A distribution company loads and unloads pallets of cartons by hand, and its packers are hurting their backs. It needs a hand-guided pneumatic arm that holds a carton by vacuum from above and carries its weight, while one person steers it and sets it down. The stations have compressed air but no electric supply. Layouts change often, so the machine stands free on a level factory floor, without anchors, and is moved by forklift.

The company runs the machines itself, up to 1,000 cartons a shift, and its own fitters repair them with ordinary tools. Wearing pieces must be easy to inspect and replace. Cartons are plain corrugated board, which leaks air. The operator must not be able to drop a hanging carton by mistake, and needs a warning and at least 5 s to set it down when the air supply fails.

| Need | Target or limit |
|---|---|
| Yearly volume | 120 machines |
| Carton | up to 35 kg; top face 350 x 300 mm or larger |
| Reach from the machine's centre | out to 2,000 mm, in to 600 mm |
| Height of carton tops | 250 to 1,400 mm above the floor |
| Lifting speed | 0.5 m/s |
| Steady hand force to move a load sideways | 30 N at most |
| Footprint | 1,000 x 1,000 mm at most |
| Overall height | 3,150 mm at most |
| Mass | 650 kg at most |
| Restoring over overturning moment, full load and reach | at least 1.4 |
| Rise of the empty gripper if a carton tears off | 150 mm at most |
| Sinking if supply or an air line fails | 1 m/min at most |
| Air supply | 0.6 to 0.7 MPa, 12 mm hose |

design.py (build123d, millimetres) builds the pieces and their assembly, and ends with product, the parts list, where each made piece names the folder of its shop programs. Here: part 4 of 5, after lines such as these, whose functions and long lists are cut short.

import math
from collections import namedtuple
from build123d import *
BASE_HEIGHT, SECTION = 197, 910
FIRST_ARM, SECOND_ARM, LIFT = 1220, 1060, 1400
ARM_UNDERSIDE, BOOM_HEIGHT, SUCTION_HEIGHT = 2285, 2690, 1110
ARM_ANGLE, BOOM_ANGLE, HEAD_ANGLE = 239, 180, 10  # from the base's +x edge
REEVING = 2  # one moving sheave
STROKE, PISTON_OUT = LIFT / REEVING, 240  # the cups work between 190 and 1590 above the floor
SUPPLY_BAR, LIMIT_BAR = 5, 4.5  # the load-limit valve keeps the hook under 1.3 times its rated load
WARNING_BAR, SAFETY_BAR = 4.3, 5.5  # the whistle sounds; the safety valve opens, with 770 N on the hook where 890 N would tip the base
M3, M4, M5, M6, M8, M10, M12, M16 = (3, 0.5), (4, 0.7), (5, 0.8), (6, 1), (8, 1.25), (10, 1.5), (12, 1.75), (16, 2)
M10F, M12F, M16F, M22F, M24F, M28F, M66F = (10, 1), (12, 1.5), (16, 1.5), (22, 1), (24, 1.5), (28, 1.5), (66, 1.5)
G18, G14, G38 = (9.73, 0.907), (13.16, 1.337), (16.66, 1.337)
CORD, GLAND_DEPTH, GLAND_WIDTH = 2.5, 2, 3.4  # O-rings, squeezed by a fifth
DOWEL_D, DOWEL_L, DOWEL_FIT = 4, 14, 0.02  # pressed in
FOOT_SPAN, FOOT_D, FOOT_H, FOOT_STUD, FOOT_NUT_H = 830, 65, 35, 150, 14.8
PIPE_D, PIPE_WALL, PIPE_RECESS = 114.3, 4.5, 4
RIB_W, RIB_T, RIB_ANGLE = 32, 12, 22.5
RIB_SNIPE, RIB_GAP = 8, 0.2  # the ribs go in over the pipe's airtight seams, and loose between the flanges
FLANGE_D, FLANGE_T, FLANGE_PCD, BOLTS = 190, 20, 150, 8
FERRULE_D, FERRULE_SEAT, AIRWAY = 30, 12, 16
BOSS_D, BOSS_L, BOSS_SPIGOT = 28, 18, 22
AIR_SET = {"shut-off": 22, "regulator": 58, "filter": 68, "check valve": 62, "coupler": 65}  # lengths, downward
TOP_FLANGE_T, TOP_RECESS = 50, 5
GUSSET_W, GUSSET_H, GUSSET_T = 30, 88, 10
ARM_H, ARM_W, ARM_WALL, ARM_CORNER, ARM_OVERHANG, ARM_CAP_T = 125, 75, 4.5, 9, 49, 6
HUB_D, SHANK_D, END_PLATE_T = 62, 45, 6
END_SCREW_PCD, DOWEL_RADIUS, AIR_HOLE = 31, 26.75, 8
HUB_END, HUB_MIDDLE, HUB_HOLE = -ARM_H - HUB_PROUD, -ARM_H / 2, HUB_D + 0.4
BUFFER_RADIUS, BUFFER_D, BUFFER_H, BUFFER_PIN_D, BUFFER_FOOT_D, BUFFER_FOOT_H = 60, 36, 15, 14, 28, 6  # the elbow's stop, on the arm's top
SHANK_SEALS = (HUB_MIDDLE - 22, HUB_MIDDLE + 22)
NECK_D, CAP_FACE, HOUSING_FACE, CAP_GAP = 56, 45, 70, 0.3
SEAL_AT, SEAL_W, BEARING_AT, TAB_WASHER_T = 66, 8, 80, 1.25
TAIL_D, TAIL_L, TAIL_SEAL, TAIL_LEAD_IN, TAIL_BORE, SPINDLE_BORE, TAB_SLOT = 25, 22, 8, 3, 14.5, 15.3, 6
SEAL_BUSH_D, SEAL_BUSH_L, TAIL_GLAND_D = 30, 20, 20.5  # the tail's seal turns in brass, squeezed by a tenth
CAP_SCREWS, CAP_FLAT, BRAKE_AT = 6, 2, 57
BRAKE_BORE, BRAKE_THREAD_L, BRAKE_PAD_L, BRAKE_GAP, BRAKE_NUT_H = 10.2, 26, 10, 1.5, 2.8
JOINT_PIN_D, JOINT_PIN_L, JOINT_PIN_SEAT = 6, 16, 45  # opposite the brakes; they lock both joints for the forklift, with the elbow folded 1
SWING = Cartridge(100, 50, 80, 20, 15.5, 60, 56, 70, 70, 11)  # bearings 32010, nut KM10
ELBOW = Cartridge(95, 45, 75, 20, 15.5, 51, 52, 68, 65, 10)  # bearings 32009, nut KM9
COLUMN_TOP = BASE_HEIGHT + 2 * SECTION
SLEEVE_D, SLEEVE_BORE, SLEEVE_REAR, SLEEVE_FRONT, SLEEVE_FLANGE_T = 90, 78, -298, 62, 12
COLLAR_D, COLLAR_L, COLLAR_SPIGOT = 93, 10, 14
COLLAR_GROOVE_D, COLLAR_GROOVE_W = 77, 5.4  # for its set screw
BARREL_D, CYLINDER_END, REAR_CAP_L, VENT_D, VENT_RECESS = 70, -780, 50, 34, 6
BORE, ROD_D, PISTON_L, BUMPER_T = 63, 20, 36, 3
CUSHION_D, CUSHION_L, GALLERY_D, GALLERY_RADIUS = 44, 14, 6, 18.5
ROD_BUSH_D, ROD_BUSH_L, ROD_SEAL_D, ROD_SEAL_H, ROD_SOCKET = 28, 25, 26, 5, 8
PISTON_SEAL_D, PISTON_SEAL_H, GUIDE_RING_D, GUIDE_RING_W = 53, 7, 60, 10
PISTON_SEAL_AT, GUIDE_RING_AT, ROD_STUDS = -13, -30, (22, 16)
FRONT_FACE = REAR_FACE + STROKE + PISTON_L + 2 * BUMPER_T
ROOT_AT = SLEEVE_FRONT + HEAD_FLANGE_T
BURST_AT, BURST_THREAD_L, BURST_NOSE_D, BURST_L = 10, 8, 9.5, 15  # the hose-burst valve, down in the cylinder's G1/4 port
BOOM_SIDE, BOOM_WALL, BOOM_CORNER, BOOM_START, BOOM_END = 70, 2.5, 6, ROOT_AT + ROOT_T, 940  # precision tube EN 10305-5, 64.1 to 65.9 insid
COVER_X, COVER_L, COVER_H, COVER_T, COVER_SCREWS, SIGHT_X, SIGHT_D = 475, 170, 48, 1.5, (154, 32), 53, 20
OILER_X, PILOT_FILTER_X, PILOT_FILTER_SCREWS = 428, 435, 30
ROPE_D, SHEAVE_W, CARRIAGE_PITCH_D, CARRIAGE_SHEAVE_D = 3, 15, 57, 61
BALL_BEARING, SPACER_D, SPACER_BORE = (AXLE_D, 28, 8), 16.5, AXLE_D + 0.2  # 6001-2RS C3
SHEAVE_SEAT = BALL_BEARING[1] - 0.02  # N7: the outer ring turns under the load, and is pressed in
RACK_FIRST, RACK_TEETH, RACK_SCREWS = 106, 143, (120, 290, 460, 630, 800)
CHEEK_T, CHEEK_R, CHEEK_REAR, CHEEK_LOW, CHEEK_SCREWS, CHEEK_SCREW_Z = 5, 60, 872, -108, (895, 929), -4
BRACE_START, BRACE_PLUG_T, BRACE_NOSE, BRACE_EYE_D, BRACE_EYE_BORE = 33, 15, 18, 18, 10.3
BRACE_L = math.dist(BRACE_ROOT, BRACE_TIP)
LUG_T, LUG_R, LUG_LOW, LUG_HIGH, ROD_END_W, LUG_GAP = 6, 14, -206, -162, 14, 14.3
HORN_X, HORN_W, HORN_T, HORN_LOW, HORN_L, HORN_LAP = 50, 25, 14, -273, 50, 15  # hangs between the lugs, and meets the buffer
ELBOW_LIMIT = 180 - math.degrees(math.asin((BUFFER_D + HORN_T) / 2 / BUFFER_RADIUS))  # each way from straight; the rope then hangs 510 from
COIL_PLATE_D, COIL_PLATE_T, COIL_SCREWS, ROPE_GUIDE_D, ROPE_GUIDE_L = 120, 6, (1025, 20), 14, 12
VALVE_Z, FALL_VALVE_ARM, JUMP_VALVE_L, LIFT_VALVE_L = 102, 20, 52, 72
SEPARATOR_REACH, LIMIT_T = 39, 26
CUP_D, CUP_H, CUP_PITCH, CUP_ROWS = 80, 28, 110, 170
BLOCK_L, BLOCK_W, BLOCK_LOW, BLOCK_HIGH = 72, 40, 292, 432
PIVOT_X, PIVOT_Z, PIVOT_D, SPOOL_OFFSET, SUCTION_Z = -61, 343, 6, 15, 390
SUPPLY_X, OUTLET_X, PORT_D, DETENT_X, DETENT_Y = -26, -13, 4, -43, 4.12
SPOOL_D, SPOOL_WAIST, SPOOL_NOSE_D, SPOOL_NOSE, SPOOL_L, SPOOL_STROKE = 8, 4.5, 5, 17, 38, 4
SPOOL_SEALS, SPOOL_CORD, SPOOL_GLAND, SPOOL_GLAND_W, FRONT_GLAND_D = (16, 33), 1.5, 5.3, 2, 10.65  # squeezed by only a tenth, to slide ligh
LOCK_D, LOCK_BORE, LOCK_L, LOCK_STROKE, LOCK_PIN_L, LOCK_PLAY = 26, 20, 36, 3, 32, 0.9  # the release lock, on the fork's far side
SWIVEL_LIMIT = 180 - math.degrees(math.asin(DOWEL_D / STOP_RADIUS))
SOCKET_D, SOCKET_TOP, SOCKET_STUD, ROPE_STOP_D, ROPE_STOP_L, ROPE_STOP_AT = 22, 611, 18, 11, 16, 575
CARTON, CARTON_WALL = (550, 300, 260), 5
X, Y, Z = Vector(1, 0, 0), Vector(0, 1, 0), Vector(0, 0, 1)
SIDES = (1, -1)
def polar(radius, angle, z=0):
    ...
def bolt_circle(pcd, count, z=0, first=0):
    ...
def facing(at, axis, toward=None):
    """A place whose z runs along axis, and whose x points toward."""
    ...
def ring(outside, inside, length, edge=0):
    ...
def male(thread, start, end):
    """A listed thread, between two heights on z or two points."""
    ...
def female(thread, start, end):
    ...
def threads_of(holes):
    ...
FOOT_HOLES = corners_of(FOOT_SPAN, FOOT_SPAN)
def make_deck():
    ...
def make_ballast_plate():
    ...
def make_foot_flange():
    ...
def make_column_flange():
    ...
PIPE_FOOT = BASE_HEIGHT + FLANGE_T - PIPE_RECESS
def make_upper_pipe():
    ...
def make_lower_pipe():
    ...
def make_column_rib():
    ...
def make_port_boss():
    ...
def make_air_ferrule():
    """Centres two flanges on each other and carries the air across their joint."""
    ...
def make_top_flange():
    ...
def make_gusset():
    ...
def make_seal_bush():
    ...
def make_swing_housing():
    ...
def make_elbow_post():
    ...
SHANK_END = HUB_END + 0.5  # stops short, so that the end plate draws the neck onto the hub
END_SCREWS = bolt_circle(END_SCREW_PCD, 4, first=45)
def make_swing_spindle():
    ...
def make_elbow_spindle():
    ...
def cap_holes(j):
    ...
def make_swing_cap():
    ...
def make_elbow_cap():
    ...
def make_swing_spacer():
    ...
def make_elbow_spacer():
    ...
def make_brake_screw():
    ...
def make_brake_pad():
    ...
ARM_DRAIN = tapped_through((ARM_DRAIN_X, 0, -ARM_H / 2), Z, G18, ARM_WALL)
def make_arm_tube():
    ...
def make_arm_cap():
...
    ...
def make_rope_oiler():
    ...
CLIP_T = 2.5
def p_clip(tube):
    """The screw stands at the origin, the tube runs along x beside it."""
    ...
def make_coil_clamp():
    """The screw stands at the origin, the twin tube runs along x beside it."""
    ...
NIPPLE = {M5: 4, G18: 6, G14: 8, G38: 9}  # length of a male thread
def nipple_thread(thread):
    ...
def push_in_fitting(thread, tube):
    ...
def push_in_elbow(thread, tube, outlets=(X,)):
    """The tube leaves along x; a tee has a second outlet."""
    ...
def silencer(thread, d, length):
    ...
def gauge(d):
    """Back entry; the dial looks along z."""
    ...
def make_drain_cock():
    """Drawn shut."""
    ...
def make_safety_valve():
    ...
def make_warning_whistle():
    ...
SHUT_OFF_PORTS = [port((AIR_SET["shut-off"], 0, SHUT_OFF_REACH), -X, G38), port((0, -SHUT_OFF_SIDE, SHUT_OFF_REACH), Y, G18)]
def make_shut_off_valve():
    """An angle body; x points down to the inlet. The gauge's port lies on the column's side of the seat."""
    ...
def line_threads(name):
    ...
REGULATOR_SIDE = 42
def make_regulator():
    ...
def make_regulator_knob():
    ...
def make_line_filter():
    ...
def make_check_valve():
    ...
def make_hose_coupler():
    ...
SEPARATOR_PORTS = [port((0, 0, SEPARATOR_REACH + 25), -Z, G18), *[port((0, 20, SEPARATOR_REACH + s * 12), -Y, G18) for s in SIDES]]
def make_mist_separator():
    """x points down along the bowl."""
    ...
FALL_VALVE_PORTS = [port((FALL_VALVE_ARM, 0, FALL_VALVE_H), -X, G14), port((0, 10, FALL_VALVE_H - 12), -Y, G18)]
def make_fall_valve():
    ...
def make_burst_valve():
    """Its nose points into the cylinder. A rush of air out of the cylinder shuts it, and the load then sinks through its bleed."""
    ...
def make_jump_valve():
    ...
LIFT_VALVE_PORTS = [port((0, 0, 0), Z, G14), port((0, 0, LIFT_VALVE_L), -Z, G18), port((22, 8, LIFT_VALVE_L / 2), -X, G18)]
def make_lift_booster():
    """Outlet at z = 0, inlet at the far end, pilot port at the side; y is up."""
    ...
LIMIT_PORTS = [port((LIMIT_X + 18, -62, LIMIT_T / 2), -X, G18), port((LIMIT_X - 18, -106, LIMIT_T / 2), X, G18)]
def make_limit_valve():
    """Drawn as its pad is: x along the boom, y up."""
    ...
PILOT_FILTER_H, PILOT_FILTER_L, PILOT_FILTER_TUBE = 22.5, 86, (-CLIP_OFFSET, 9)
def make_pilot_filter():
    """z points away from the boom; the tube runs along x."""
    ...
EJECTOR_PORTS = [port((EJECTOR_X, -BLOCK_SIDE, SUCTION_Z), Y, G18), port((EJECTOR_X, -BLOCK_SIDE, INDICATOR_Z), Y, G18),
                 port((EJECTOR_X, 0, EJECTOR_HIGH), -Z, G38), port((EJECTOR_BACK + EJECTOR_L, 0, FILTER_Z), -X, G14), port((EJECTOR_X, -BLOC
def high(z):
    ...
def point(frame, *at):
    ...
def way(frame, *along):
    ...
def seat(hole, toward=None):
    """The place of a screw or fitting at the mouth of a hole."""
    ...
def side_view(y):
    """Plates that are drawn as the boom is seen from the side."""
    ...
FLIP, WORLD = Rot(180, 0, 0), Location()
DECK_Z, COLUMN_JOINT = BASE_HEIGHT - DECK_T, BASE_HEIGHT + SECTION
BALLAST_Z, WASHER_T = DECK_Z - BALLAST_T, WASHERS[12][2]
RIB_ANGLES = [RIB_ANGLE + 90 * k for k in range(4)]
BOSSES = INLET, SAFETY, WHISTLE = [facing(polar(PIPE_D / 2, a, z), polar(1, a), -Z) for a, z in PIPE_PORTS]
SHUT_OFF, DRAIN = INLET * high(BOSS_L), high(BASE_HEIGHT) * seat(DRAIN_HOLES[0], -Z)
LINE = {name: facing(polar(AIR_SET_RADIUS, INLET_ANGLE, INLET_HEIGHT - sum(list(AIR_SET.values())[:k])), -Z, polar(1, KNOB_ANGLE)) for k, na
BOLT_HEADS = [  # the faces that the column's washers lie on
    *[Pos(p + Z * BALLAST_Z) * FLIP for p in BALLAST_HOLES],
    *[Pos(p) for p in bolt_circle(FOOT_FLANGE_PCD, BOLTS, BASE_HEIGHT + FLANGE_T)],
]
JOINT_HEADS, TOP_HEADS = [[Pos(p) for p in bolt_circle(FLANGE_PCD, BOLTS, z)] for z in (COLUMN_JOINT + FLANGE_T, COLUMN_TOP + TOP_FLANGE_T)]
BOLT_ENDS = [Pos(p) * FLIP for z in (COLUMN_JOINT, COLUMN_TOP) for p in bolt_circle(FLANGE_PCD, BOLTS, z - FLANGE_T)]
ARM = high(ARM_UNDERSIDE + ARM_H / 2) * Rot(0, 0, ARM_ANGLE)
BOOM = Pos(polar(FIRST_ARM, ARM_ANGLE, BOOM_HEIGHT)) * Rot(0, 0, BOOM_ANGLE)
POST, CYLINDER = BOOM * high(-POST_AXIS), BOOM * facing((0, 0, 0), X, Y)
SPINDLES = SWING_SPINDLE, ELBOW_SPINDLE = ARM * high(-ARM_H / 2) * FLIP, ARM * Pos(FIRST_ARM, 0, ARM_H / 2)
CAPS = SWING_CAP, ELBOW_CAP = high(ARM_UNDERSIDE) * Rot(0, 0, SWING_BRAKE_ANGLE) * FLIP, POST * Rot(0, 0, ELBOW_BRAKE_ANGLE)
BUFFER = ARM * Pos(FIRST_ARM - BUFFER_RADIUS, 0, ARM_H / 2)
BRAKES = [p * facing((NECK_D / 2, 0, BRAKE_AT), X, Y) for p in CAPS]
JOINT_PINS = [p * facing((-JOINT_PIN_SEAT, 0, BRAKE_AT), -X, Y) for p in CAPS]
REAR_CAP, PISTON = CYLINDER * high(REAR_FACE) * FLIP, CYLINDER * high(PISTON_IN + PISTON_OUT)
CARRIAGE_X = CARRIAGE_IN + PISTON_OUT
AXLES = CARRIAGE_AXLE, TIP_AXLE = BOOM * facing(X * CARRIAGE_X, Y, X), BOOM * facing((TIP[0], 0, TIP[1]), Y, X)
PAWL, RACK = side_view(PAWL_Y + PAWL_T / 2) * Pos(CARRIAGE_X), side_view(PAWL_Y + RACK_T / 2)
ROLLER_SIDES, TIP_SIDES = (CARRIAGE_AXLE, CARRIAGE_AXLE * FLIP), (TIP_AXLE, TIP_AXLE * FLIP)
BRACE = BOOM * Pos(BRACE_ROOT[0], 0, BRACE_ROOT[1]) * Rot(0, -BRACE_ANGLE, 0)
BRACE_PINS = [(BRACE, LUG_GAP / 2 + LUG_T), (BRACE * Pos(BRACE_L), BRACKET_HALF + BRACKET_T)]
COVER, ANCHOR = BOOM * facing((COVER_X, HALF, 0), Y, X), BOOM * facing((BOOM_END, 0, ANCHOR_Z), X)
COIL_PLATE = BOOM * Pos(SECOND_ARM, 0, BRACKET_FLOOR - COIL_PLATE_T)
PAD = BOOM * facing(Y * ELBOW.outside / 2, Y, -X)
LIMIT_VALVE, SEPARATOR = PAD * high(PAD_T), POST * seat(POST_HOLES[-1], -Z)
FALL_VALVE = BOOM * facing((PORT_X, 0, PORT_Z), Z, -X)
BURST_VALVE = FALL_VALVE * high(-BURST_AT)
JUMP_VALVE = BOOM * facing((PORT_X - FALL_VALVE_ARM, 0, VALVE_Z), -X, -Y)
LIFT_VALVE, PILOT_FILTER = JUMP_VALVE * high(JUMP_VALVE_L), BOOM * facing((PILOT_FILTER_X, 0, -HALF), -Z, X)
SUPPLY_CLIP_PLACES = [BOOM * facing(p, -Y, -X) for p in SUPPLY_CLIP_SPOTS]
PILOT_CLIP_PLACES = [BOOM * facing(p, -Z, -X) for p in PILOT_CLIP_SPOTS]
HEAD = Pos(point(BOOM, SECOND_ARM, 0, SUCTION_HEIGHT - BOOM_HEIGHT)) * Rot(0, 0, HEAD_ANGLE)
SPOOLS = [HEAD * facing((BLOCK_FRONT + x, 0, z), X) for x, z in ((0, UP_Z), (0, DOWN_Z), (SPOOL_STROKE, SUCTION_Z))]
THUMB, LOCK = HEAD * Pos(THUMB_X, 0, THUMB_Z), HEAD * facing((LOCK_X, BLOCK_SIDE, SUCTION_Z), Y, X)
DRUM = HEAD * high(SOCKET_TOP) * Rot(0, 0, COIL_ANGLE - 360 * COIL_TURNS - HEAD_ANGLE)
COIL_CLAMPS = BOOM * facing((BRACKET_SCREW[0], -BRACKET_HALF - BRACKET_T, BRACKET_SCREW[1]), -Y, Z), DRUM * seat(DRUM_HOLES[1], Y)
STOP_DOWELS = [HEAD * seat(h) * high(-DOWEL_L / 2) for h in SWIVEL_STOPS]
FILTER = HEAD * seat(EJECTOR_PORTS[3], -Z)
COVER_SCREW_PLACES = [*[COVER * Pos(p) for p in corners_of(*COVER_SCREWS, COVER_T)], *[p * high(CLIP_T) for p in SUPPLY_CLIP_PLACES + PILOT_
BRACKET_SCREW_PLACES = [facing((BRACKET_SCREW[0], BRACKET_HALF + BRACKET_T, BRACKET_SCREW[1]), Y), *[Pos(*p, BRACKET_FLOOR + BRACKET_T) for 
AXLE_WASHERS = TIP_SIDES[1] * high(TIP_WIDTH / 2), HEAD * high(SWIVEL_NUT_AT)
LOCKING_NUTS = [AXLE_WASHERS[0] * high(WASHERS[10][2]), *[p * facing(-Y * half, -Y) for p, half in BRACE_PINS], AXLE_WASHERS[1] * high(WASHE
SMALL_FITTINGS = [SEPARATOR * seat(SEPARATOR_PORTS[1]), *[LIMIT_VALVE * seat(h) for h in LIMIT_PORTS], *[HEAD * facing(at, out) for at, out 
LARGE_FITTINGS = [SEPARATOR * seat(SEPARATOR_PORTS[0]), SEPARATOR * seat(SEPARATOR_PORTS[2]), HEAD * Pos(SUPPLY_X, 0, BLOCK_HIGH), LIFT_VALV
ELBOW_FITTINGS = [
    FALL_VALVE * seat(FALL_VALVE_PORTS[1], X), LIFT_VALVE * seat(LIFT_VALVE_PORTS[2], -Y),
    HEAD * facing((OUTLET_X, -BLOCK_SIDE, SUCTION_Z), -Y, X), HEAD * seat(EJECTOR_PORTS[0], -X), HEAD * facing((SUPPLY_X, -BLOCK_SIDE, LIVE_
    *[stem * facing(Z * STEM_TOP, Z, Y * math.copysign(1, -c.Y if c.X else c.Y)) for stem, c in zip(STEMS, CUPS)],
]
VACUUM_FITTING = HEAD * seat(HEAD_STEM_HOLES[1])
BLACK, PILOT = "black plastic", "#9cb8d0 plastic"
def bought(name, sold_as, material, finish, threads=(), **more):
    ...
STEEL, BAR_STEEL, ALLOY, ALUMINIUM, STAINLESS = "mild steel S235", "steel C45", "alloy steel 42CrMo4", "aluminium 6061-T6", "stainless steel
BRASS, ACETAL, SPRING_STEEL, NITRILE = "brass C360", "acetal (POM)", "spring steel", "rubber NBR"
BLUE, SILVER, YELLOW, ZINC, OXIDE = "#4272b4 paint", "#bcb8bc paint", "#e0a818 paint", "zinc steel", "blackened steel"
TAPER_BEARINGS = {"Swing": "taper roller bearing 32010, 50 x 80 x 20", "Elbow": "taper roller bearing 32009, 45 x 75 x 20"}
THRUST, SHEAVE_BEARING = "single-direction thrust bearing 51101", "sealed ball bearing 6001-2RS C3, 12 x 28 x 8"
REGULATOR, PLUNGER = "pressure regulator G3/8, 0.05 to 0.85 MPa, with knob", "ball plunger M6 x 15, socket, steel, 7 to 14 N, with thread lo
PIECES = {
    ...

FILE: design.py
    **{name: entry for joint, j in (("Swing", SWING), ("Elbow", ELBOW)) for name, entry in {
        **bought(f"{joint} cone", TAPER_BEARINGS[joint], "steel", "steel"), **bought(f"{joint} cup", TAPER_BEARINGS[joint], "steel", "steel"),
        **bought(f"{joint} nut", f"bearing lock nut KM{j.bore // 5}, M{j.bore} x 1.5", "steel", "steel", [female(j.thread, 0, j.nut_h)]),
        **bought(f"{joint} tab washer", f"tab washer MB{j.bore // 5}", "steel", "steel"),
        **bought(f"{joint} lip seal", f"rotary shaft seal {j.seal_d} x {j.seal_od} x {SEAL_W}, type A, nbr", NITRILE, "black rubber")}.items()},
    **bought("Brake nut", "thin panel nut M16x1.5, hexagon 19, 2.8 thick, brass", "brass", "nickel", [female(M16F, 0, BRAKE_NUT_H)]),
    **bought("Brake spring", "stack of 24 disc springs DIN 2093 A, 10 x 5.2 x 0.5, nested in pairs between two hard washers, 640 N", SPRING_STEEL, OXIDE, flexible=True),
    **bought("Joint pin", "index plunger M12x1.5 with rest position, hardened pin 6, stroke 6, with thread lock", "steel", OXIDE, [male(M12F, 0, -JOINT_PIN_L)]),
    **bought("Drain cock", "drain cock G1/8 with a wing", "brass", "nickel", [nipple_thread(G18)]),
    **bought("Snap ring", "bore snap ring SB 28, 1.2 thick, groove 28.8 x 1.3", SPRING_STEEL, OXIDE, flexible=True),
    **bought("Rod seal", "pneumatic rod seal 20 x 26 x 5, nitrile u-cup", NITRILE, "black rubber"),
    **bought("Piston seal", "low-friction pneumatic piston seal 53 x 63 x 7, nitrile u-cup", NITRILE, "black rubber"),
    **bought("Guide ring", "piston guide ring 60 x 63 x 10, split", "PTFE", "white plastic", flexible=True),
    **bought("Rod bush", "sintered bronze bush 20 x 28 x 25", "sintered bronze", "bronze"),
    **bought("Cylinder vent", "flat sintered vent silencer G1/4", "sintered bronze", "#5a3c48 paint", [nipple_thread(G14)]),
    **bought("Axle circlip", "shaft circlip DIN 471 12 x 1, groove 11.5 x 1.1", SPRING_STEEL, OXIDE, flexible=True),
    **bought("Stem circlip", "shaft circlip DIN 471 14 x 1, groove 13.4 x 1.1", SPRING_STEEL, OXIDE, flexible=True),
    **bought("Bore circlip", "bore circlip DIN 472 28 x 1.2, groove 29.4 x 1.3", SPRING_STEEL, OXIDE, flexible=True),
    **bought("Rod end", "male rod end bearing M10 x 48, 10 mm bore", "steel", ZINC, [male(M10, (19, 0, 0), (48, 0, 0))]),
    **bought("Brace cap", "ribbed end insert for 30 x 30 x 2 tube", "HDPE", BLACK),
    **bought("Rope terminal", "swaged stud terminal M6 for 3 mm wire rope", STAINLESS, "stainless steel", [male(M6, 10, -22)]),
    **bought("Rope stop", "swaged stop sleeve for 3 mm wire rope", "steel", ZINC),
    **bought("Rope oiler", "wick oil cup M6", "brass", "nickel", [male(M6, 0, -BOOM_WALL)]),
    **bought("Sight plug", "low snap-in blanking plug for a 20 mm hole", "PA6", BLACK, flexible=True),
    **bought("Supply clip", "moulded tube clip for 8 mm tube, M3", "PA6", BLACK), **bought("Pilot clip", "moulded tube clip for 6 mm tube, M3", "PA6", BLACK),
    **bought("Bearing inner", SHEAVE_BEARING, "steel", "steel"), **bought("Bearing outer", SHEAVE_BEARING, "steel", "steel"),
    **bought("Thrust race", THRUST, "steel", "steel"), **bought("Thrust washer", THRUST, "steel", "steel"),
    **bought("Detent body", PLUNGER, "steel", OXIDE, [male(M6, 0, -15)]), **bought("Detent ball", PLUNGER, "steel", "steel"),
    **bought("Suction cup", "soft-lipped nitrile suction pad for cartons, 80 mm, G1/4 male", NITRILE, "black rubber", [male(G14, CUP_H, CUP_H + 9.5)], grams=53),
    **bought("Small fitting", "one-touch connector G1/8 for 6 mm tube", "brass", "nickel", [nipple_thread(G18)]),
    **bought("Large fitting", "one-touch connector G1/8 for 8 mm tube", "brass", "nickel", [nipple_thread(G18)]),
    **bought("Vacuum fitting", "one-touch connector G1/4 for 10 mm tube", "brass", "nickel", [nipple_thread(G14)]),
    **bought("Elbow fitting", "one-touch swivel elbow G1/8 for 6 mm tube", "PBT-GF30", BLACK, [nipple_thread(G18)]),
    **bought("Pilot tee", "one-touch swivel branch tee G1/8 for 6 mm tube", "PBT-GF30", BLACK, [nipple_thread(G18)]),
    **bought("Exhaust silencer", "sintered silencer M5", "sintered bronze", "bronze", [nipple_thread(M5)]),
    **bought("Ejector silencer", "porous plastic silencer G3/8", "HDPE", BLACK, [nipple_thread(G38)]),
    **bought("Supply gauge", "dial pressure gauge, 40 mm, 0 to 1 MPa, G1/8 at the back", "aluminium", "steel", [nipple_thread(G18)]),
    **bought("Vacuum indicator", "vacuum indicator 30, -1 to 0 bar, G1/8", "aluminium", "brass", [nipple_thread(G18)]),
    **bought("Shut-off valve", "lockable venting angle shut-off valve G3/8, with a G1/8 gauge port at its outlet", "aluminium", "nickel", [nipple_thread(G38), *threads_of(SHUT_OFF_PORTS)]),
    **bought("Safety valve", f"sealed safety valve G3/8, set to {SAFETY_BAR / 10} MPa", "brass", "brass", [nipple_thread(G38)]),
    **bought("Warning whistle", f"air-blown low-pressure warning whistle G3/8, set to {WARNING_BAR / 10} MPa", "brass", "nickel", [nipple_thread(G38)]),
    **bought("Regulator", REGULATOR, "aluminium", "aluminium", line_threads("regulator")), **bought("Regulator knob", REGULATOR, ACETAL, BLACK),
    **bought("Line filter", "in-line air filter G3/8, 5 micron", "aluminium", "aluminium", line_threads("filter")),
    **bought("Check valve", "in-line check valve G3/8", "aluminium", "aluminium", line_threads("check valve")),
    **bought("Hose coupler", "quick coupler G3/8 for 12 mm hose", "steel", "nickel", [nipple_thread(G38)]),
    **bought("Mist separator", "mist separator on a G1/4 union, three outlets G1/8", "aluminium", "aluminium", [nipple_thread(G14), *threads_of(SEPARATOR_PORTS)]),
    **bought("Fall valve", "pilot-operated check valve G1/4 with bleed screw", "aluminium", "nickel", [nipple_thread(G14), *threads_of(FALL_VALVE_PORTS)]),
    **bought("Burst valve", "screw-in hose-burst valve G1/4 for air, with thread seal, shuts at 210 l/min, bleed 0.4 mm", "brass", "brass", [male(G14, 0, -BURST_THREAD_L)]),
    **bought("Jump valve", "excess-flow valve G1/4, adjustable", "aluminium", "nickel", [nipple_thread(G14), male(G14, JUMP_VALVE_L, JUMP_VALVE_L + NIPPLE[G14])]),
    **bought("Lift booster", "booster relay 1:1 with bypass needle, G1/4, 600 l/min", "aluminium", "aluminium", threads_of(LIFT_VALVE_PORTS)),
    **bought("Limit valve", f"pressure regulator G1/8 with reverse flow, set to {LIMIT_BAR / 10} MPa", "aluminium", "#a8c8e8 paint", threads_of(LIMIT_PORTS)),
    **bought("Speed controller", "screw-in two-way needle throttle G1/8, elbow for 6 mm tube", "PBT-GF30", "grey plastic", [nipple_thread(G18)]),
    **bought("Pilot filter", "in-line air filter, 5 micron, 6 mm tube", "PBT-GF30", "grey plastic"),
    **bought("Ejector", "multistage vacuum ejector with non-return valve, blow-off reservoir and air-piloted blow-off valve, 400 l/min, -85 kPa", "PBT-GF30", BLACK, threads_of(EJECTOR_PORTS)),
    **bought("Vacuum filter", "vacuum filter G1/4, 10 mm tube", "PC", "#3c3a30 plastic", [nipple_thread(G14)]),
    **bought("Carton", "corrugated carton 550 x 300 x 260", "cardboard", "#a88458 paint", prop=True),
}


# ================================================================ Order of assembly
def copies(name, first, last=None):
    """Copies 1 to first, or first to last."""
    return [f"{name}-{k}" for k in (range(first, last + 1) if last else range(1, first + 1))]


def put(names, frame=None, along=Z, travel=30):
    """The first piece of a group needs no way in."""
    names = names.split(", ") if isinstance(names, str) else names
    return {"put": names, **({"from": way(frame, *along), "travel": travel} if frame is not None else {})}


def one_by_one(name, first, places, travel=30):
    """Copies that each come in along the z of their own place."""
    return [put(f"{name}-{first + k}", p, Z, travel) for k, p in enumerate(places)]


def from_beside(name, first, lift):
    """A ring of fasteners between two flanges: each comes in from the side, then along its bolt."""
    moves = [[list(Z * lift)] * bool(lift) + [list(p)] for p in bolt_circle(80, BOLTS)]
    return [{"put": [f"{name}-{first + k}"], "path": path} for k, path in enumerate(moves)]


def group(name, *steps):
    return {"group": name, "steps": list(steps)}


def contents(*steps):
    return [name for step in steps for name in (contents(*step["steps"]) if "group" in step else step["put"]) if name[0] != "@"]


def column_section(name, k, low, pipe, top):
    ribs = [facing((0, 0, 0), polar(1, a)) for a in RIB_ANGLES]
    bosses = one_by_one("Port boss", 1, BOSSES) if k == 1 else []
    return group(name, put(low), put(pipe, WORLD), put(top, WORLD), *one_by_one("Column rib", 4 * k - 3, ribs, 90), *bosses)


def ferrule(k):
    return group(f"ferrule {k}", put(f"Air ferrule-{k}"), put(f"Ferrule seal-{2 * k - 1}", WORLD, -Z), put(f"Ferrule seal-{2 * k}", WORLD))


def cartridge(joint, k):
    """Built on the spindle, and slid into the housing as one."""
    frame = SPINDLES[k - 1]
    return [
        group(f"{joint} cap", put(f"{joint} cap-1"), put(f"{joint} lip seal-1", frame)),
        group(f"{joint} cartridge", put(f"{joint} spindle-1"), put(f"Taper plug-{k}", frame, -Z), put(f"@{joint} cap", frame, Z, 130),
              put(f"{joint} cone-1, {joint} cup-1", frame, Z, 100), put(f"{joint} spacer-1", frame, Z, 80), put(f"{joint} cone-2, {joint} cup-2", frame, Z, 60),
              put(f"{joint} tab washer-1", frame, Z, 45), put(f"{joint} nut-1", frame, Z, 45), put(f"Tail seal-{k}", frame, Z, 15),
              put(f"Shank seal-{2 * k}", frame, -Z, 95), put(f"Shank seal-{2 * k - 1}", frame, -Z, 50)),
        group(f"{joint} brake", put(f"Brake screw-{k}"), *[put(f"Brake {name}-{k}", BRAKES[k - 1], -Z) for name in ("nut", "spring", "pad")]),
    ]


def closed(joint, k):
    frame = SPINDLES[k - 1]
    return [put(f"Seal bush-{k}", frame, -Z, 160), put(f"@{joint} cartridge", frame, -Z, 155), put(copies("Cap screw", 6 * k - 5, 6 * k), frame, -Z, 36), put(f"@{joint} brake", BRAKES[k - 1]), put(f"Joint pin-{k}", JOINT_PINS[k - 1])]


def clamped(k):
    frame = SPINDLES[k - 1]
    return [put(f"End plate-{k}", frame, -Z), put(copies("End screw", 4 * k - 3, 4 * k), frame, -Z)]


def sheave_steps(name, k):
    return group(name, put(f"{name}-1"), put(f"Bearing inner-{k}, Bearing outer-{k}", AXLES[k - 1]), put(f"Bore circlip-{k}", AXLES[k - 1]))


def spool_steps(name, spool, k):
    return [group(name, put(spool), put(f"Spool seal-{2 * k - 1}", SPOOLS[0], -Z, 50), put(f"Spool seal-{2 * k}", SPOOLS[0], Z, 40)),
            group(f"liner {k}", put(f"Spool liner-{k}"), put(f"Liner seal-{k}", SPOOLS[0], -Z))]


STAND = [
    group("base", put("Deck-1"), put("Ballast plate-1", WORLD, -Z), put(copies("Column washer", 4), WORLD, -Z), put(copies("Base bolt", 4), WORLD, -Z, 45),
          *[step for k in range(1, 5) for step in (group(f"foot {k}", put(f"Levelling foot-{k}"), put(f"Foot nut-{k}", WORLD, Z, 75)), put(f"@foot {k}", WORLD, -Z, 60))]),
    column_section("lower column", 1, "Foot flange-1", "Lower pipe-1", "Column flange-1"),
    column_section("upper column", 2, "Column flange-2", "Upper pipe-1", "Column flange-3"),
    group("swing housing", put("Top flange-1"), put("Swing housing-1", WORLD), *one_by_one("Gusset", 1, [facing((0, 0, 0), polar(1, a)) for a in RIB_ANGLES], 50)),
    group("regulator", put("Regulator-1, Regulator knob-1")),
    put("@base"), put("@lower column", WORLD), put(copies("Column washer", 5, 12), WORLD), put(copies("Base bolt", 5, 12), WORLD, Z, 45),
    put("Drain cock-1", DRAIN), put("Safety valve-1", SAFETY), put("Warning whistle-1", WHISTLE), put("Shut-off valve-1", INLET), put("@regulator", WORLD, -Z),
    *[put(f"{name}-1", WORLD, -Z) for name in ("Line filter", "Check valve", "Hose coupler")], put("Supply gauge-1", INLET, -Y),
    ferrule(1), put("@ferrule 1", WORLD), put("@upper column", WORLD), *from_beside("Column washer", 13, 0), *from_beside("Column bolt", 1, 65),
    *from_beside("Column washer", 21, -20), *from_beside("Column nut", 1, -20),
    ferrule(2), put("@ferrule 2", WORLD), put("@swing housing", WORLD), put(copies("Column washer", 37, 44), WORLD), put(copies("Housing bolt", 8), WORLD, Z, 95),
    *from_beside("Column washer", 29, -22), *from_beside("Column nut", 9, -20),
    *cartridge("Swing", 1), *closed("Swing", 1),
]
FIRST_ARM_STEPS = group("first arm", put("Arm tube-1"), put(copies("Arm hub", 2), WORLD, Z, 140), put("Arm cap-1", ARM, -X), put("Arm cap-2", ARM, X), put("Buffer pin-1", WORLD),
                        put("Hub dowel-1", WORLD), put("Hub dowel-2", WORLD, -Z), put("Drain plug-1", WORLD, -Z), put("Elbow buffer-1", WORLD), put("Stem circlip-8", WORLD))
PISTON_STEPS = group("piston", put("Piston-1"), put("Piston seal-1", CYLINDER), put("Guide ring-1", CYLINDER, -Z), put("Piston rod-1", CYLINDER))
CARRIAGE_STEPS = [
    sheave_steps("Carriage sheave", 1),
    group("carriage wheel", put("@Carriage sheave"), put("Carriage spacer-1", CARRIAGE_AXLE), put("Carriage spacer-2", CARRIAGE_AXLE, -Z)),
    group("carriage", put("Carriage-1"), put("@carriage wheel", BOOM, X, 50), put("Carriage axle-1", CARRIAGE_AXLE, Z, 50), put("Jump pawl-1", PAWL),
          *one_by_one("Carriage roller", 1, ROLLER_SIDES), *one_by_one("Axle circlip", 1, ROLLER_SIDES)),
]
SECOND_ARM_STEPS = [
    PISTON_STEPS, *CARRIAGE_STEPS, *cartridge("Elbow", 2), sheave_steps("Tip sheave", 2),
    group("tip wheel", put("@Tip sheave"), *one_by_one("Tip spacer", 1, TIP_SIDES)),
    group("cylinder head", put("Cylinder head-1"), put("Rod seal-1", CYLINDER, Z, 40), put("Rod bush-1", CYLINDER), put("Snap ring-1", CYLINDER), put("Barrel seal-1", CYLINDER, -Z), put("Piston bumper-1", CYLINDER, -Z),
          put("Burst valve-1", BURST_VALVE)),
    group("rear cap", put("Rear cap-1"), put("Cylinder vent-1", REAR_CAP), put("Barrel seal-2", CYLINDER), put("Piston bumper-2", CYLINDER)),
    group("cylinder", put("Cylinder barrel-1"), put("@cylinder head", CYLINDER, Z, 40), put("@piston", CYLINDER, -Z, 1170)),
    group("boom", put("Boom tube-1"), put("Root plate-1", BOOM, -X), put("Jump rack-1", BOOM, X, 870), put(copies("Rack screw", len(RACK_SCREWS)), WORLD)),
    group("brace", put("Brace tube-1"), put("Brace plug-1", BRACE, -X), put("Brace eye-1", BRACE, Y, 55)),
    group("brace end", put("Rod end-1"), put("Brace nut-1", BRACE, X)),
    group("strut", put("@brace"), put("Brace cap-1", BRACE, X), put("@brace end", BRACE, -X)),
    group("rope anchor", put("Anchor block-1"), put("Rope terminal-1", ANCHOR, -Z, 70), put("Terminal nut-1", ANCHOR)),
    group("coil hanger", put("Coil plate-1"), put("Rope guide-1", WORLD), put("Stem circlip-7", WORLD, -Z), put("Coil bracket-1", WORLD), put(copies("Bracket screw", 2, 3), WORLD)),
    group("lift valves", put("Fall valve-1"), put("Jump valve-1", JUMP_VALVE), put("Lift booster-1", JUMP_VALVE),
          *one_by_one("Elbow fitting", 1, ELBOW_FITTINGS[:2]), put("Large fitting-4", LIFT_VALVE)),
    group("second arm",
          put("Elbow post-1"), put("Cylinder sleeve-1", WORLD, Z, 50), put("Sleeve flange-1", CYLINDER), put(copies("Brace lug", 2), BOOM, X), put("Stop horn-1", WORLD, -Z), put("Valve pad-1", PAD),
          put("Sleeve collar-1", CYLINDER, -Z), put("Collar screw-1", WORLD, -Z), *closed("Elbow", 2),
          put("@cylinder", CYLINDER, Z, 860), put("@boom", BOOM, X, 330), put(copies("Root screw", 4), CYLINDER, Z, 45), put("@carriage", BOOM, X, 620), put("@rear cap", CYLINDER, -Z, 40),
          put("@rope anchor", BOOM, X, 60), put("Tip cheek-1", BOOM, Y), put("Tip cheek-2", BOOM, -Y), put(copies("Cheek screw", 2), BOOM, Y), put(copies("Cheek screw", 3, 4), BOOM, -Y),
          put("@tip wheel", BOOM, X, 120), put("Tip axle-1", TIP_AXLE, Z, 100), put("Axle washer-1", TIP_AXLE, -Z), put("Locking nut-1", TIP_AXLE, -Z),
          put(copies("Rope keeper", 2), BOOM, X + Z), put(copies("Keeper screw", 2), BOOM, Y), put(copies("Keeper screw", 3, 4), BOOM, -Y),
          {"put": ["@strut"], "path": [[30 * v for v in way(BOOM, *X)], list(-60 * Z)]}, put("@coil hanger", WORLD, -Z, 70), put("Bracket screw-1", BOOM, Y),
          put("Coil clamp-1", COIL_CLAMPS[0]), put("Clamp screw-1", COIL_CLAMPS[0]),
          put("Lug bolt-1, Eye bolt-1", BOOM, Y, 105), put(copies("Locking nut", 2, 3), BOOM, -Y),
          put("Inspection cover-1", COVER), put(copies("Cover screw", 4), COVER), put("Sight plug-1", COVER), put("Rope oiler-1", WORLD),
          put(copies("Supply clip", 3), BOOM, -Y), put(copies("Cover screw", 5, 7), BOOM, -Y), put(copies("Pilot clip", 3), WORLD, -Z), put(copies("Cover screw", 8, 10), WORLD, -Z),
          put("Pilot filter-1", PILOT_FILTER), put(copies("Filter screw", 2), PILOT_FILTER), put("@lift valves", WORLD), put("Mist separator-1", SEPARATOR),
          put("Limit valve-1", PAD), put(copies("Cap screw", 13, 14), PAD, Z, 40),
          *one_by_one("Small fitting", 1, SMALL_FITTINGS[:3]), *one_by_one("Large fitting", 1, LARGE_FITTINGS[:2])),
]
HEAD_STEPS = [
    group("guard", put("Guard ring-1"), put(copies("Guard stay", 4), WORLD)),
    group("manifold", put("Vacuum manifold-1"), *one_by_one("Small fitting", 4, SMALL_FITTINGS[3:])),
    group("cup frame", put("Cup plate-1"), put(copies("Stem guide", 6), WORLD),
          *[step for k in range(1, 7) for step in (
              group(f"stem {k}", put(f"Cup stem-{k}"), put(f"Suction cup-{k}", WORLD, -Z), put(f"Cup spring-{k}", WORLD, Z, 65)), put(f"@stem {k}", WORLD, -Z, 45))],
          put(copies("Stem circlip", 6), WORLD), put(copies("Elbow fitting", 7, 12), WORLD)),
    # The stem is screwed into its flange first; the manifold centres itself on the stem's spigot before its screws go in
    group("suction head", put("Head flange-1"), put("Head stem-1", WORLD, Z, 50), put("Stem seal-1", WORLD, -Z), put("Vacuum fitting-1", VACUUM_FITTING),
          put("Top plate-1", WORLD, -Z), put("@manifold", WORLD, -Z), put(copies("Long screw", 4), WORLD, Z, 45),
          put(copies("Head post", 4), WORLD, -Z), put("@guard", WORLD, Z, 190), put(copies("Post screw", 4), WORLD), put("@cup frame", WORLD, -Z, 50), put(copies("Post screw", 5, 8), WORLD, -Z)),
    *spool_steps("up spool", "Lift spool-1", 1), *spool_steps("down spool", "Lift spool-2", 2), *spool_steps("suction spool", "Suction spool-1", 3),
    group("lever", put("Rocker-1"), put("Lever handle-1", HEAD, -X)),
    group("lock piston", put("Lock piston-1"), put("Lock pin-1", LOCK, -Z), put("Lock seal-1", LOCK)),
    group("release lock", put("Lock barrel-1"), put("@lock piston", LOCK, -Z), put("Lock spring-1", LOCK, -Z), put("Lock nose-1", LOCK, -Z)),
    group("swivel barrel", put("Swivel barrel-1"), put("Stop dowel-1", STOP_DOWELS[0])),
    group("swivel", put("Swivel pin-1"), put("Stop dowel-2", STOP_DOWELS[1]), put("@swivel barrel", WORLD, Z, 45),
          put("Thrust race-1, Thrust washer-1", WORLD, Z, 60), put("Axle washer-2", WORLD, Z, 50), put("Locking nut-4", WORLD, Z, 50)),
    # The rope comes made up and proof-loaded. Its terminal goes up through socket, coil and guide, and it is laid round both sheaves before their axles go in; the order has no rope
    group("rope end", put("Rope socket-1"), put("Rope stop-1", WORLD, -Z), put("Coil drum-1", WORLD), put("Coil clamp-2", COIL_CLAMPS[1]), put("Clamp screw-2", COIL_CLAMPS[1])),
    group("grip", put("Valve block-1"), put("Gallery plug-1", WORLD, -Z), put(copies("Nose seal", 3), HEAD, -X), put("Lever fork-1", HEAD, -X), put(copies("Fork screw", 4), HEAD, -X),
          *[put(f"@{name} spool", HEAD, X, 110) for name in ("up", "down", "suction")], *[put(f"@liner {k}", HEAD, X, 50) for k in (1, 2, 3)],
          put(copies("Spool spring", 2), HEAD, X, 40), put("Spool bobbin-1", HEAD, -X),
          put("Back plate-1", HEAD, X), put("Ejector-1", HEAD, X), put(copies("Ejector screw", 4), HEAD, X, 55), put("Detent body-1, Detent ball-1", HEAD, -Y),
          put("@lever", HEAD, -X, 40), {"put": ["Thumb rocker-1"], "path": [list(5 * Z), [30 * v for v in way(HEAD, *-X)]]}, put(copies("Lever pin", 2), HEAD, Y, 45), put("@release lock", LOCK), put("Pilot tee-1", LOCK),
          put("Exhaust silencer-1", HEAD, Y), put("Speed controller-1", HEAD, Y), *one_by_one("Elbow fitting", 3, ELBOW_FITTINGS[2:6]),
          put("Large fitting-3", WORLD), put("Vacuum indicator-1", HEAD, -Y), put("Ejector silencer-1", WORLD), put("Vacuum filter-1", FILTER),
          put("@suction head", WORLD, -Z), put("@swivel", WORLD), put(copies("Cross screw", 2), HEAD, Y), put("@rope end", WORLD)),
]
CARTON_STEP = put("Carton-1", WORLD, -Z)
ORDER = [*STAND, FIRST_ARM_STEPS, put("@first arm", WORLD, Z, 140), *clamped(1), *SECOND_ARM_STEPS, put("@second arm", WORLD, Z, 140), *clamped(2), *HEAD_STEPS, put("@grip", WORLD, -Z, 50), CARTON_STEP]


# ================================================================ What moves as one
def on_spindle(joint, k):
    return [f"{joint} spindle-1", f"{joint} nut-1", f"{joint} tab washer-1", f"Taper plug-{k}", f"Tail seal-{k}", *copies(f"{joint} cone", 2), *copies("Shank seal", 2 * k - 1, 2 * k), *contents(*clamped(k))]


def bodies():
    moving = {
        "arm": [*contents(FIRST_ARM_STEPS), *on_spindle("Swing", 1), *on_spindle("Elbow", 2)],
        "carriage sheave": ["Carriage sheave-1", "Bearing outer-1", "Bore circlip-1"],
        "tip sheave": ["Tip sheave-1", "Bearing outer-2", "Bore circlip-2"],
        "near roller": ["Carriage roller-1"], "far roller": ["Carriage roller-2"], "pawl": ["Jump pawl-1"],
        "hook": ["Rope socket-1", "Rope stop-1", "Coil drum-1", "Coil clamp-2", "Clamp screw-2", "Swivel barrel-1", "Stop dowel-1", "Thrust race-1"],
        "lever": ["Rocker-1", "Lever handle-1"], "thumb": ["Thumb rocker-1"], "lock": ["Lock piston-1", "Lock pin-1", "Lock seal-1"],
        "up spool": ["Lift spool-1", *copies("Spool seal", 2)], "down spool": ["Lift spool-2", *copies("Spool seal", 3, 4)],
        "suction spool": ["Suction spool-1", "Spool bobbin-1", *copies("Spool seal", 5, 6)], "detent ball": ["Detent ball-1"],
        **{f"cup {k}": [f"Cup stem-{k}", f"Suction cup-{k}", f"Stem circlip-{k}", f"Elbow fitting-{k + 6}"] for k in range(1, 7)},
    }
    for body, steps in (("piston", [PISTON_STEPS, *CARRIAGE_STEPS]), ("boom", SECOND_ARM_STEPS), ("head", [*HEAD_STEPS, CARTON_STEP]), ("base", STAND)):
        taken = {name for names in moving.values() for name in names}
        moving[body] = [name for name in contents(*steps) if name not in taken]
    return {"base": moving.pop("base"), **moving}


def joint(name, kind, on, moves, frame, axis=Z, **more):
    return {"name": name, "type": kind, "on": on, "moves": moves, "at": point(frame, 0, 0, 0), "axis": way(frame, *axis), **more}


def joined(how, piece, *others):
    return [[piece, other, how] for other in others]


def cup_seat(j):
    return {"general": "ISO 2768-mK", "datums": [[j.screw_pcd / 2, 0, HOUSING_FACE]], "features": [{"at": [j.od / 2, 0, j.second_cup], "size": "H7", "ra": 1.6}]}


def sheave_seat():
    return {"general": "ISO 2768-mK", "datums": [[SHEAVE_SEAT / 2 + 5, 0, SHEAVE_W / 2]], "features": [{"at": [SHEAVE_SEAT / 2, 0, 0], "size": [-0.008, 0.013], "ra": 1.6}]}  # 28 N7


def air(inlet, outlet, bore, **valves):
    """A passage from one fitting to another."""
    return {"of": "air", "bar": SUPPLY_BAR, "in": point(inlet, 0, 0, 3), "out": point(outlet, 0, 0, 3), "bore": bore, **valves}


ELBOW_RANGE, SWIVEL_RANGE = [ARM_ANGLE - BOOM_ANGLE - ELBOW_LIMIT, ARM_ANGLE - BOOM_ANGLE + ELBOW_LIMIT], [-SWIVEL_LIMIT, SWIVEL_LIMIT]
STROKE_RANGE = [-PISTON_OUT, STROKE - PISTON_OUT]
SET_DOWN = (SUCTION_HEIGHT - CARTON[2]) / REEVING  # the stroke that puts the carton on the floor
UNLOCKED = {"lock": LOCK_STROKE}
ROD_FORCE = round(LIMIT_BAR / 10 * math.pi / 4 * (BORE ** 2 - ROD_D ** 2))

if __name__ == "__main__":
    foot, foot_nut, column_washer, column_nut = make_levelling_foot(), nut(16, FOOT_NUT_H), washer(12), nut(12, 10.8)
    base_bolt, column_bolt, housing_bolt = hex_bolt(12, 40), hex_bolt(12, 60), hex_bolt(12, 90)
    column_flange, rib, port_boss, air_ferrule, gusset = make_column_flange(), make_column_rib(), make_port_boss(), make_air_ferrule(), make_gusset()
    ferrule_seal, shank_seal, barrel_seal = [o_ring(bore - 2 * GLAND_DEPTH) for bore in (FERRULE_D, SHANK_D, BORE)]
    seal_bush, tail_seal = make_seal_bush(), o_ring(TAIL_GLAND_D)
    swing_cone, swing_cup, elbow_cone, elbow_cup = taper_cone(SWING), taper_cup(SWING), taper_cone(ELBOW), taper_cup(ELBOW)
    brake_screw, brake_pad, brake_spring, brake_nut, joint_pin = make_brake_screw(), make_brake_pad(), make_brake_spring(), nut(16, BRAKE_NUT_H, 19), make_joint_pin()
    spindle_plug, cap_screw, end_screw, short_dowel = taper_plug(G38, 10, 8), socket_screw(5, 35), countersunk_screw(6, 20), dowel(DOWEL_D, DOWEL_L)
    arm_cap, hub, end_plate, lug, cheek, bumper = make_arm_cap(), make_arm_hub(), make_end_plate(), make_brace_lug(), make_tip_cheek(), make_piston_bumper()
    roller, carriage_spacer, tip_spacer = make_carriage_roller(), make_carriage_spacer(), make_tip_spacer()
    bearing_inner, bearing_outer, bore_circlip = make_bearing_inner(), make_bearing_outer(), make_bore_circlip()
    axle_circlip, stem_circlip = shaft_circlip(11.5, 1.8, 3.3), shaft_circlip(13.4, 2.1, 3.5)
    root_screw, cheek_screw, long_screw, post_screw = socket_screw(8, 40), socket_screw(8, 20), socket_screw(6, 40), socket_screw(6, 25)
    filter_screw, fork_screw, ejector_screw = socket_screw(3, 25), socket_screw(4, 20), socket_screw(4, 50)
    keeper, keeper_screw = make_rope_keeper(), button_screw(5, 12)
    bracket_screw, cover_screw, locking_nut, axle_washer = button_screw(5, 8), button_screw(3, 5), nut(10, 8.4, insert=3), washer(10)
    supply_clip, pilot_clip, coil_clamp, lever_pin = p_clip(8), p_clip(6), make_coil_clamp(), dowel(PIVOT_D, BLOCK_W)
    small_fitting, large_fitting, elbow_fitting = push_in_fitting(G18, 6), push_in_fitting(G18, 8), push_in_elbow(G18, 6)
    lift_spool, spool_spring, spool_seal = make_lift_spool(), make_spool_spring(), o_ring(5.3, SPOOL_CORD)
    liner, liner_seal, nose_seal = make_spool_liner(), o_ring(11.5, SPOOL_CORD), o_ring(SPOOL_D, SPOOL_CORD)
    head_post, stay, cup, cup_stem, stem_guide, cup_spring = make_head_post(), make_guard_stay(), make_suction_cup(), make_cup_stem(), make_stem_guide(), make_cup_spring()
    half_bearing = BALL_BEARING[2] / 2

    assembly = Compound(children=[
        high(DECK_Z) * make_deck(),  # Deck-1
        high(BALLAST_Z) * make_ballast_plate(),  # Ballast plate-1
        *[Pos(p) * foot for p in FOOT_HOLES],  # Levelling foot
        *[Pos(p + Z * (BALLAST_Z - FOOT_NUT_H)) * foot_nut for p in FOOT_HOLES],  # Foot nut
        high(BASE_HEIGHT) * make_foot_flange(),  # Foot flange-1
        high(PIPE_FOOT) * make_lower_pipe(),  # Lower pipe-1
        high(PIPE_FOOT + SECTION) * make_upper_pipe(),  # Upper pipe-1
        *[p * column_flange for p in (high(COLUMN_JOINT) * FLIP, high(COLUMN_JOINT), high(COLUMN_TOP) * FLIP)],  # Column flange
        *[Rot(0, 0, a) * facing((PIPE_D / 2, RIB_T / 2, z + FLANGE_T + RIB_GAP), -Y, X) * rib for z in (BASE_HEIGHT, COLUMN_JOINT) for a in RIB_ANGLES],  # Column rib
        *[p * port_boss for p in BOSSES],  # Port boss
        *[high(z) * air_ferrule for z in (COLUMN_JOINT, COLUMN_TOP)],  # Air ferrule
        *[high(z - s * FERRULE_SEAT / 2) * ferrule_seal for z in (COLUMN_JOINT, COLUMN_TOP) for s in SIDES],  # Ferrule seal
        *[p * column_washer for p in BOLT_HEADS + JOINT_HEADS + BOLT_ENDS + TOP_HEADS],  # Column washer
        *[p * high(WASHER_T) * base_bolt for p in BOLT_HEADS],  # Base bolt
        *[p * high(WASHER_T) * column_bolt for p in JOINT_HEADS],  # Column bolt
        *[p * high(WASHER_T) * column_nut for p in BOLT_ENDS],  # Column nut
        *[p * high(WASHER_T) * housing_bolt for p in TOP_HEADS],  # Housing bolt
        DRAIN * make_drain_cock(),  # Drain cock-1
        SAFETY * high(BOSS_L) * make_safety_valve(),  # Safety valve-1
        WHISTLE * high(BOSS_L) * make_warning_whistle(),  # Warning whistle-1

        SHUT_OFF * make_shut_off_valve(),  # Shut-off valve-1
        SHUT_OFF * seat(SHUT_OFF_PORTS[1]) * gauge(40),  # Supply gauge-1
        LINE["regulator"] * make_regulator(),  # Regulator-1
        LINE["regulator"] * facing((REGULATOR_SIDE / 2, 0, AIR_SET["regulator"] / 2), X) * make_regulator_knob(),  # Regulator knob-1
        LINE["filter"] * make_line_filter(),  # Line filter-1
        LINE["check valve"] * make_check_valve(),  # Check valve-1
        LINE["coupler"] * make_hose_coupler(),  # Hose coupler-1

        high(COLUMN_TOP) * make_top_flange(),  # Top flange-1
        SWING_CAP * make_swing_housing(),  # Swing housing-1
        *[Rot(0, 0, a) * facing((SWING.outside / 2, GUSSET_T / 2, COLUMN_TOP + TOP_FLANGE_T), -Y, X) * gusset for a in RIB_ANGLES],  # Gusset
        SWING_SPINDLE * make_swing_spindle(),  # Swing spindle-1
        SWING_CAP * make_swing_cap(),  # Swing cap-1
        SWING_CAP * high(SEAL_AT) * lip_seal(SWING),  # Swing lip seal-1
        *[SWING_SPINDLE * p * swing_cone for p in (high(SWING.first_cup) * FLIP, high(SWING.second_cup))],  # Swing cone
        *[SWING_CAP * p * swing_cup for p in (high(SWING.first_cup) * FLIP, high(SWING.second_cup))],  # Swing cup
        SWING_CAP * high(SWING.first_cup) * make_swing_spacer(),  # Swing spacer-1
        SWING_SPINDLE * high(SWING.nut_at) * tab_washer(SWING),  # Swing tab washer-1
        SWING_SPINDLE * high(SWING.nut_at + TAB_WASHER_T) * lock_nut(SWING),  # Swing nut-1
        POST * make_elbow_post(),  # Elbow post-1
        ELBOW_SPINDLE * make_elbow_spindle(),  # Elbow spindle-1
        ELBOW_CAP * make_elbow_cap(),  # Elbow cap-1
        ELBOW_CAP * high(SEAL_AT) * lip_seal(ELBOW),  # Elbow lip seal-1
        *[ELBOW_SPINDLE * p * elbow_cone for p in (high(ELBOW.first_cup) * FLIP, high(ELBOW.second_cup))],  # Elbow cone
        *[ELBOW_CAP * p * elbow_cup for p in (high(ELBOW.first_cup) * FLIP, high(ELBOW.second_cup))],  # Elbow cup
        ELBOW_CAP * high(ELBOW.first_cup) * make_elbow_spacer(),  # Elbow spacer-1
        ELBOW_SPINDLE * high(ELBOW.nut_at) * tab_washer(ELBOW),  # Elbow tab washer-1
        ELBOW_SPINDLE * high(ELBOW.nut_at + TAB_WASHER_T) * lock_nut(ELBOW),  # Elbow nut-1
        *[p * high(SHANK_END) * FLIP * spindle_plug for p in SPINDLES],  # Taper plug
        *[p * high(j.floor) * seal_bush for p, j in zip(CAPS, (SWING, ELBOW))],  # Seal bush
        *[p * high(j.tail_end - TAIL_SEAL) * tail_seal for p, j in zip(SPINDLES, (SWING, ELBOW))],  # Tail seal
        *[p * high(z) * shank_seal for p in SPINDLES for z in SHANK_SEALS],  # Shank seal
        *[p * cap_screw for p in (*[c * seat(h) for c, j in zip(CAPS, (SWING, ELBOW)) for h in cap_holes(j)[:CAP_SCREWS]], *[LIMIT_VALVE * Pos(h.at.X, h.at.Y, LIMIT_T) for h in PAD_HOLES])],  # Cap screw
        *[p * brake_pad for p in BRAKES],  # Brake pad
        *[p * high(BRAKE_PAD_L) * brake_spring for p in BRAKES],  # Brake spring
        *[p * high(BRAKE_GAP) * brake_screw for p in BRAKES],  # Brake screw
        *[p * high((j.outside - NECK_D) / 2 - CAP_FLAT) * brake_nut for p, j in zip(BRAKES, (SWING, ELBOW))],  # Brake nut
        *[p * joint_pin for p in JOINT_PINS],  # Joint pin

        ARM * make_arm_tube(),  # Arm tube-1
        *[ARM * facing(X * x, X * s, Y) * arm_cap for x, s in ((-ARM_OVERHANG, -1), (FIRST_ARM + ARM_OVERHANG, 1))],  # Arm cap
        *[p * hub for p in SPINDLES],  # Arm hub
        *[p * high(HUB_END - END_PLATE_T) * end_plate for p in SPINDLES],  # End plate
        *[p * Pos(s + Z * (HUB_END - END_PLATE_T)) * FLIP * end_screw for p in SPINDLES for s in END_SCREWS],  # End screw
        *[p * Pos(DOWEL_RADIUS, 0, HUB_END - END_PLATE_T) * short_dowel for p in SPINDLES],  # Hub dowel
        ARM * seat(ARM_DRAIN) * taper_plug(G18, 8, 5),  # Drain plug-1
        BUFFER * make_buffer_pin(),  # Buffer pin-1
        BUFFER * high(BUFFER_FOOT_H) * ring(BUFFER_D, BUFFER_PIN_D, BUFFER_H),  # Elbow buffer-1

        CYLINDER * make_cylinder_sleeve(),  # Cylinder sleeve-1
        CYLINDER * high(SLEEVE_FRONT - SLEEVE_FLANGE_T) * make_sleeve_flange(),  # Sleeve flange-1
        CYLINDER * high(SLEEVE_REAR) * make_sleeve_collar(),  # Sleeve collar-1
        CYLINDER * facing((0, -COLLAR_GROOVE_D / 2 - 6, SLEEVE_REAR + COLLAR_SPIGOT / 2), -Y) * set_screw(5, 6),  # Collar screw-1
        CYLINDER * make_cylinder_barrel(),  # Cylinder barrel-1
        CYLINDER * make_cylinder_head(),  # Cylinder head-1
        REAR_CAP * make_rear_cap(),  # Rear cap-1
        REAR_CAP * high(REAR_CAP_L - VENT_RECESS) * silencer(G14, VENT_D, VENT_RECESS),  # Cylinder vent-1
        *[p * high(CAP_SEAL_AT) * barrel_seal for p in (CYLINDER * high(FRONT_FACE), REAR_CAP)],  # Barrel seal
        *[p * high(-BUMPER_T) * bumper for p in (CYLINDER * high(FRONT_FACE), REAR_CAP)],  # Piston bumper
        CYLINDER * high(ROD_BUSH_AT) * ring(ROD_BUSH_D + 0.04, ROD_D, ROD_BUSH_L),  # Rod bush-1
        CYLINDER * high(SNAP_RING_AT) * make_snap_ring(),  # Snap ring-1
        CYLINDER * high(ROD_BUSH_AT) * FLIP * u_cup(ROD_D, ROD_SEAL_D, ROD_SEAL_H),  # Rod seal-1
        PISTON * make_piston(),  # Piston-1
        PISTON * high(PISTON_SEAL_AT) * u_cup(PISTON_SEAL_D, BORE, PISTON_SEAL_H),  # Piston seal-1
        PISTON * high(GUIDE_RING_AT) * make_guide_ring(),  # Guide ring-1
        PISTON * high(CUSHION_L - ROD_SOCKET) * make_piston_rod(),  # Piston rod-1
        BOOM * Pos(CARRIAGE_X) * make_carriage(),  # Carriage-1
        CARRIAGE_AXLE * make_carriage_axle(),  # Carriage axle-1
        CARRIAGE_AXLE * make_carriage_sheave(),  # Carriage sheave-1
        *[p * high(half_bearing) * carriage_spacer for p in ROLLER_SIDES],  # Carriage spacer
        PAWL * make_jump_pawl(),  # Jump pawl-1
        *[p * high(ROLLER_AT) * roller for p in ROLLER_SIDES],  # Carriage roller
        *[p * high(AXLE_CLIP_AT) * axle_circlip for p in ROLLER_SIDES],  # Axle circlip
        *[p * high(-half_bearing) * bearing_inner for p in AXLES],  # Bearing inner
        *[p * high(-half_bearing) * bearing_outer for p in AXLES],  # Bearing outer
        *[p * high(half_bearing) * bore_circlip for p in AXLES],  # Bore circlip

        CYLINDER * high(ROOT_AT) * make_root_plate(),  # Root plate-1
        *[CYLINDER * Pos(p + Z * BOOM_START) * root_screw for p in ROOT_SCREWS],  # Root screw
        BOOM * make_boom_tube(),  # Boom tube-1
        RACK * make_jump_rack(),  # Jump rack-1
        *[BOOM * Pos(p) * cover_screw for p in RACK_SPOTS],  # Rack screw
        COVER * make_inspection_cover(),  # Inspection cover-1
        COVER * Pos(SIGHT_X, 0, COVER_T) * make_sight_plug(),  # Sight plug-1
        BOOM * Pos(OILER_X, 0, HALF) * make_rope_oiler(),  # Rope oiler-1
        BOOM * make_anchor_block(),  # Anchor block-1
        ANCHOR * make_rope_terminal(),  # Rope terminal-1
        ANCHOR * nut(6, 5.2),  # Terminal nut-1
        *[side_view(y) * cheek for y in (HALF + CHEEK_T, -HALF)],  # Tip cheek
        *[BOOM * facing((x, s * TIP_WIDTH / 2, CHEEK_SCREW_Z), s * Y) * cheek_screw for s in SIDES for x in CHEEK_SCREWS],  # Cheek screw
        TIP_AXLE * make_tip_sheave(),  # Tip sheave-1
        TIP_AXLE * high(TIP_WIDTH / 2) * make_tip_axle(),  # Tip axle-1
        *[p * high(half_bearing) * tip_spacer for p in TIP_SIDES],  # Tip spacer
        *[side_view(HALF) * Pos(p) * keeper for p in KEEPER_SPOTS],  # Rope keeper
        *[BOOM * facing((p.X, s * TIP_WIDTH / 2, p.Y), s * Y) * keeper_screw for s in SIDES for p in KEEPER_SPOTS],  # Keeper screw
        BOOM * make_coil_bracket(),  # Coil bracket-1
        COIL_PLATE * make_coil_plate(),  # Coil plate-1
        COIL_PLATE * high(COIL_PLATE_T) * make_rope_guide(),  # Rope guide-1
        *[BOOM * p * bracket_screw for p in BRACKET_SCREW_PLACES],  # Bracket screw
        *[p * coil_clamp for p in COIL_CLAMPS],  # Coil clamp
        *[p * high(CLIP_T) * keeper_screw for p in COIL_CLAMPS],  # Clamp screw
        *[side_view(y) * lug for y in (LUG_GAP / 2 + LUG_T, -LUG_GAP / 2)],  # Brace lug
        BOOM * Pos(HORN_X + HORN_W / 2, 0, HORN_LOW) * make_stop_horn(),  # Stop horn-1
        BRACE * make_brace_tube(),  # Brace tube-1
        BRACE * facing(X * BRACE_START, X, Y) * make_brace_plug(),  # Brace plug-1
        BRACE * facing((BRACE_L, -HALF, 0), Y) * make_brace_eye(),  # Brace eye-1
        BRACE * facing(X * (BRACE_L + BRACE_NOSE), X, Y) * make_brace_cap(),  # Brace cap-1
        BRACE * make_rod_end(),  # Rod end-1
        BRACE * facing(X * BRACE_START, -X) * nut(10, 5),  # Brace nut-1
        BRACE_PINS[0][0] * facing(Y * BRACE_PINS[0][1], Y) * hex_bolt(10, 40),  # Lug bolt-1
        BRACE_PINS[1][0] * facing(Y * BRACE_PINS[1][1], Y) * hex_bolt(10, 100),  # Eye bolt-1
        *[p * axle_washer for p in AXLE_WASHERS],  # Axle washer
        *[p * locking_nut for p in LOCKING_NUTS],  # Locking nut

        PAD * make_valve_pad(),  # Valve pad-1
        LIMIT_VALVE * make_limit_valve(),  # Limit valve-1
        SEPARATOR * make_mist_separator(),  # Mist separator-1
        FALL_VALVE * make_fall_valve(),  # Fall valve-1
        BURST_VALVE * make_burst_valve(),  # Burst valve-1
        JUMP_VALVE * make_jump_valve(),  # Jump valve-1
        LIFT_VALVE * make_lift_booster(),  # Lift booster-1
        PILOT_FILTER * make_pilot_filter(),  # Pilot filter-1
        *[PILOT_FILTER * Pos(s * PILOT_FILTER_SCREWS / 2, 0, PILOT_FILTER_H) * filter_screw for s in SIDES],  # Filter screw
        *[p * supply_clip for p in SUPPLY_CLIP_PLACES],  # Supply clip
        *[p * pilot_clip for p in PILOT_CLIP_PLACES],  # Pilot clip
        *[p * cover_screw for p in COVER_SCREW_PLACES],  # Cover screw
        *[p * small_fitting for p in SMALL_FITTINGS],  # Small fitting
        *[p * large_fitting for p in LARGE_FITTINGS],  # Large fitting
        *[p * elbow_fitting for p in ELBOW_FITTINGS],  # Elbow fitting

        HEAD * make_rope_socket(),  # Rope socket-1
        HEAD * high(ROPE_STOP_AT - ROPE_STOP_L) * ring(ROPE_STOP_D, ROPE_D + 0.2, ROPE_STOP_L),  # Rope stop-1
        DRUM * make_coil_drum(),  # Coil drum-1
        HEAD * make_swivel_barrel(),  # Swivel barrel-1
        HEAD * high(THRUST_AT) * make_thrust_race(),  # Thrust race-1
        HEAD * high(SWIVEL_NUT_AT) * FLIP * make_thrust_washer(),  # Thrust washer-1
        HEAD * make_swivel_pin(),  # Swivel pin-1
        *[p * short_dowel for p in STOP_DOWELS],  # Stop dowel
        HEAD * make_valve_block(),  # Valve block-1
        HEAD * Pos(OUTLET_X, 0, BLOCK_LOW + 2) * FLIP * set_screw(5, 6),  # Gallery plug-1
        HEAD * facing((SUPPLY_X, BLOCK_SIDE, DOWN_Z), Y) * silencer(M5, 8, 12),  # Exhaust silencer-1
        *[p * lift_spool for p in SPOOLS[:2]],  # Lift spool
        *[p * high(SPOOL_L) * spool_spring for p in SPOOLS[:2]],  # Spool spring
        SPOOLS[2] * make_suction_spool(),  # Suction spool-1
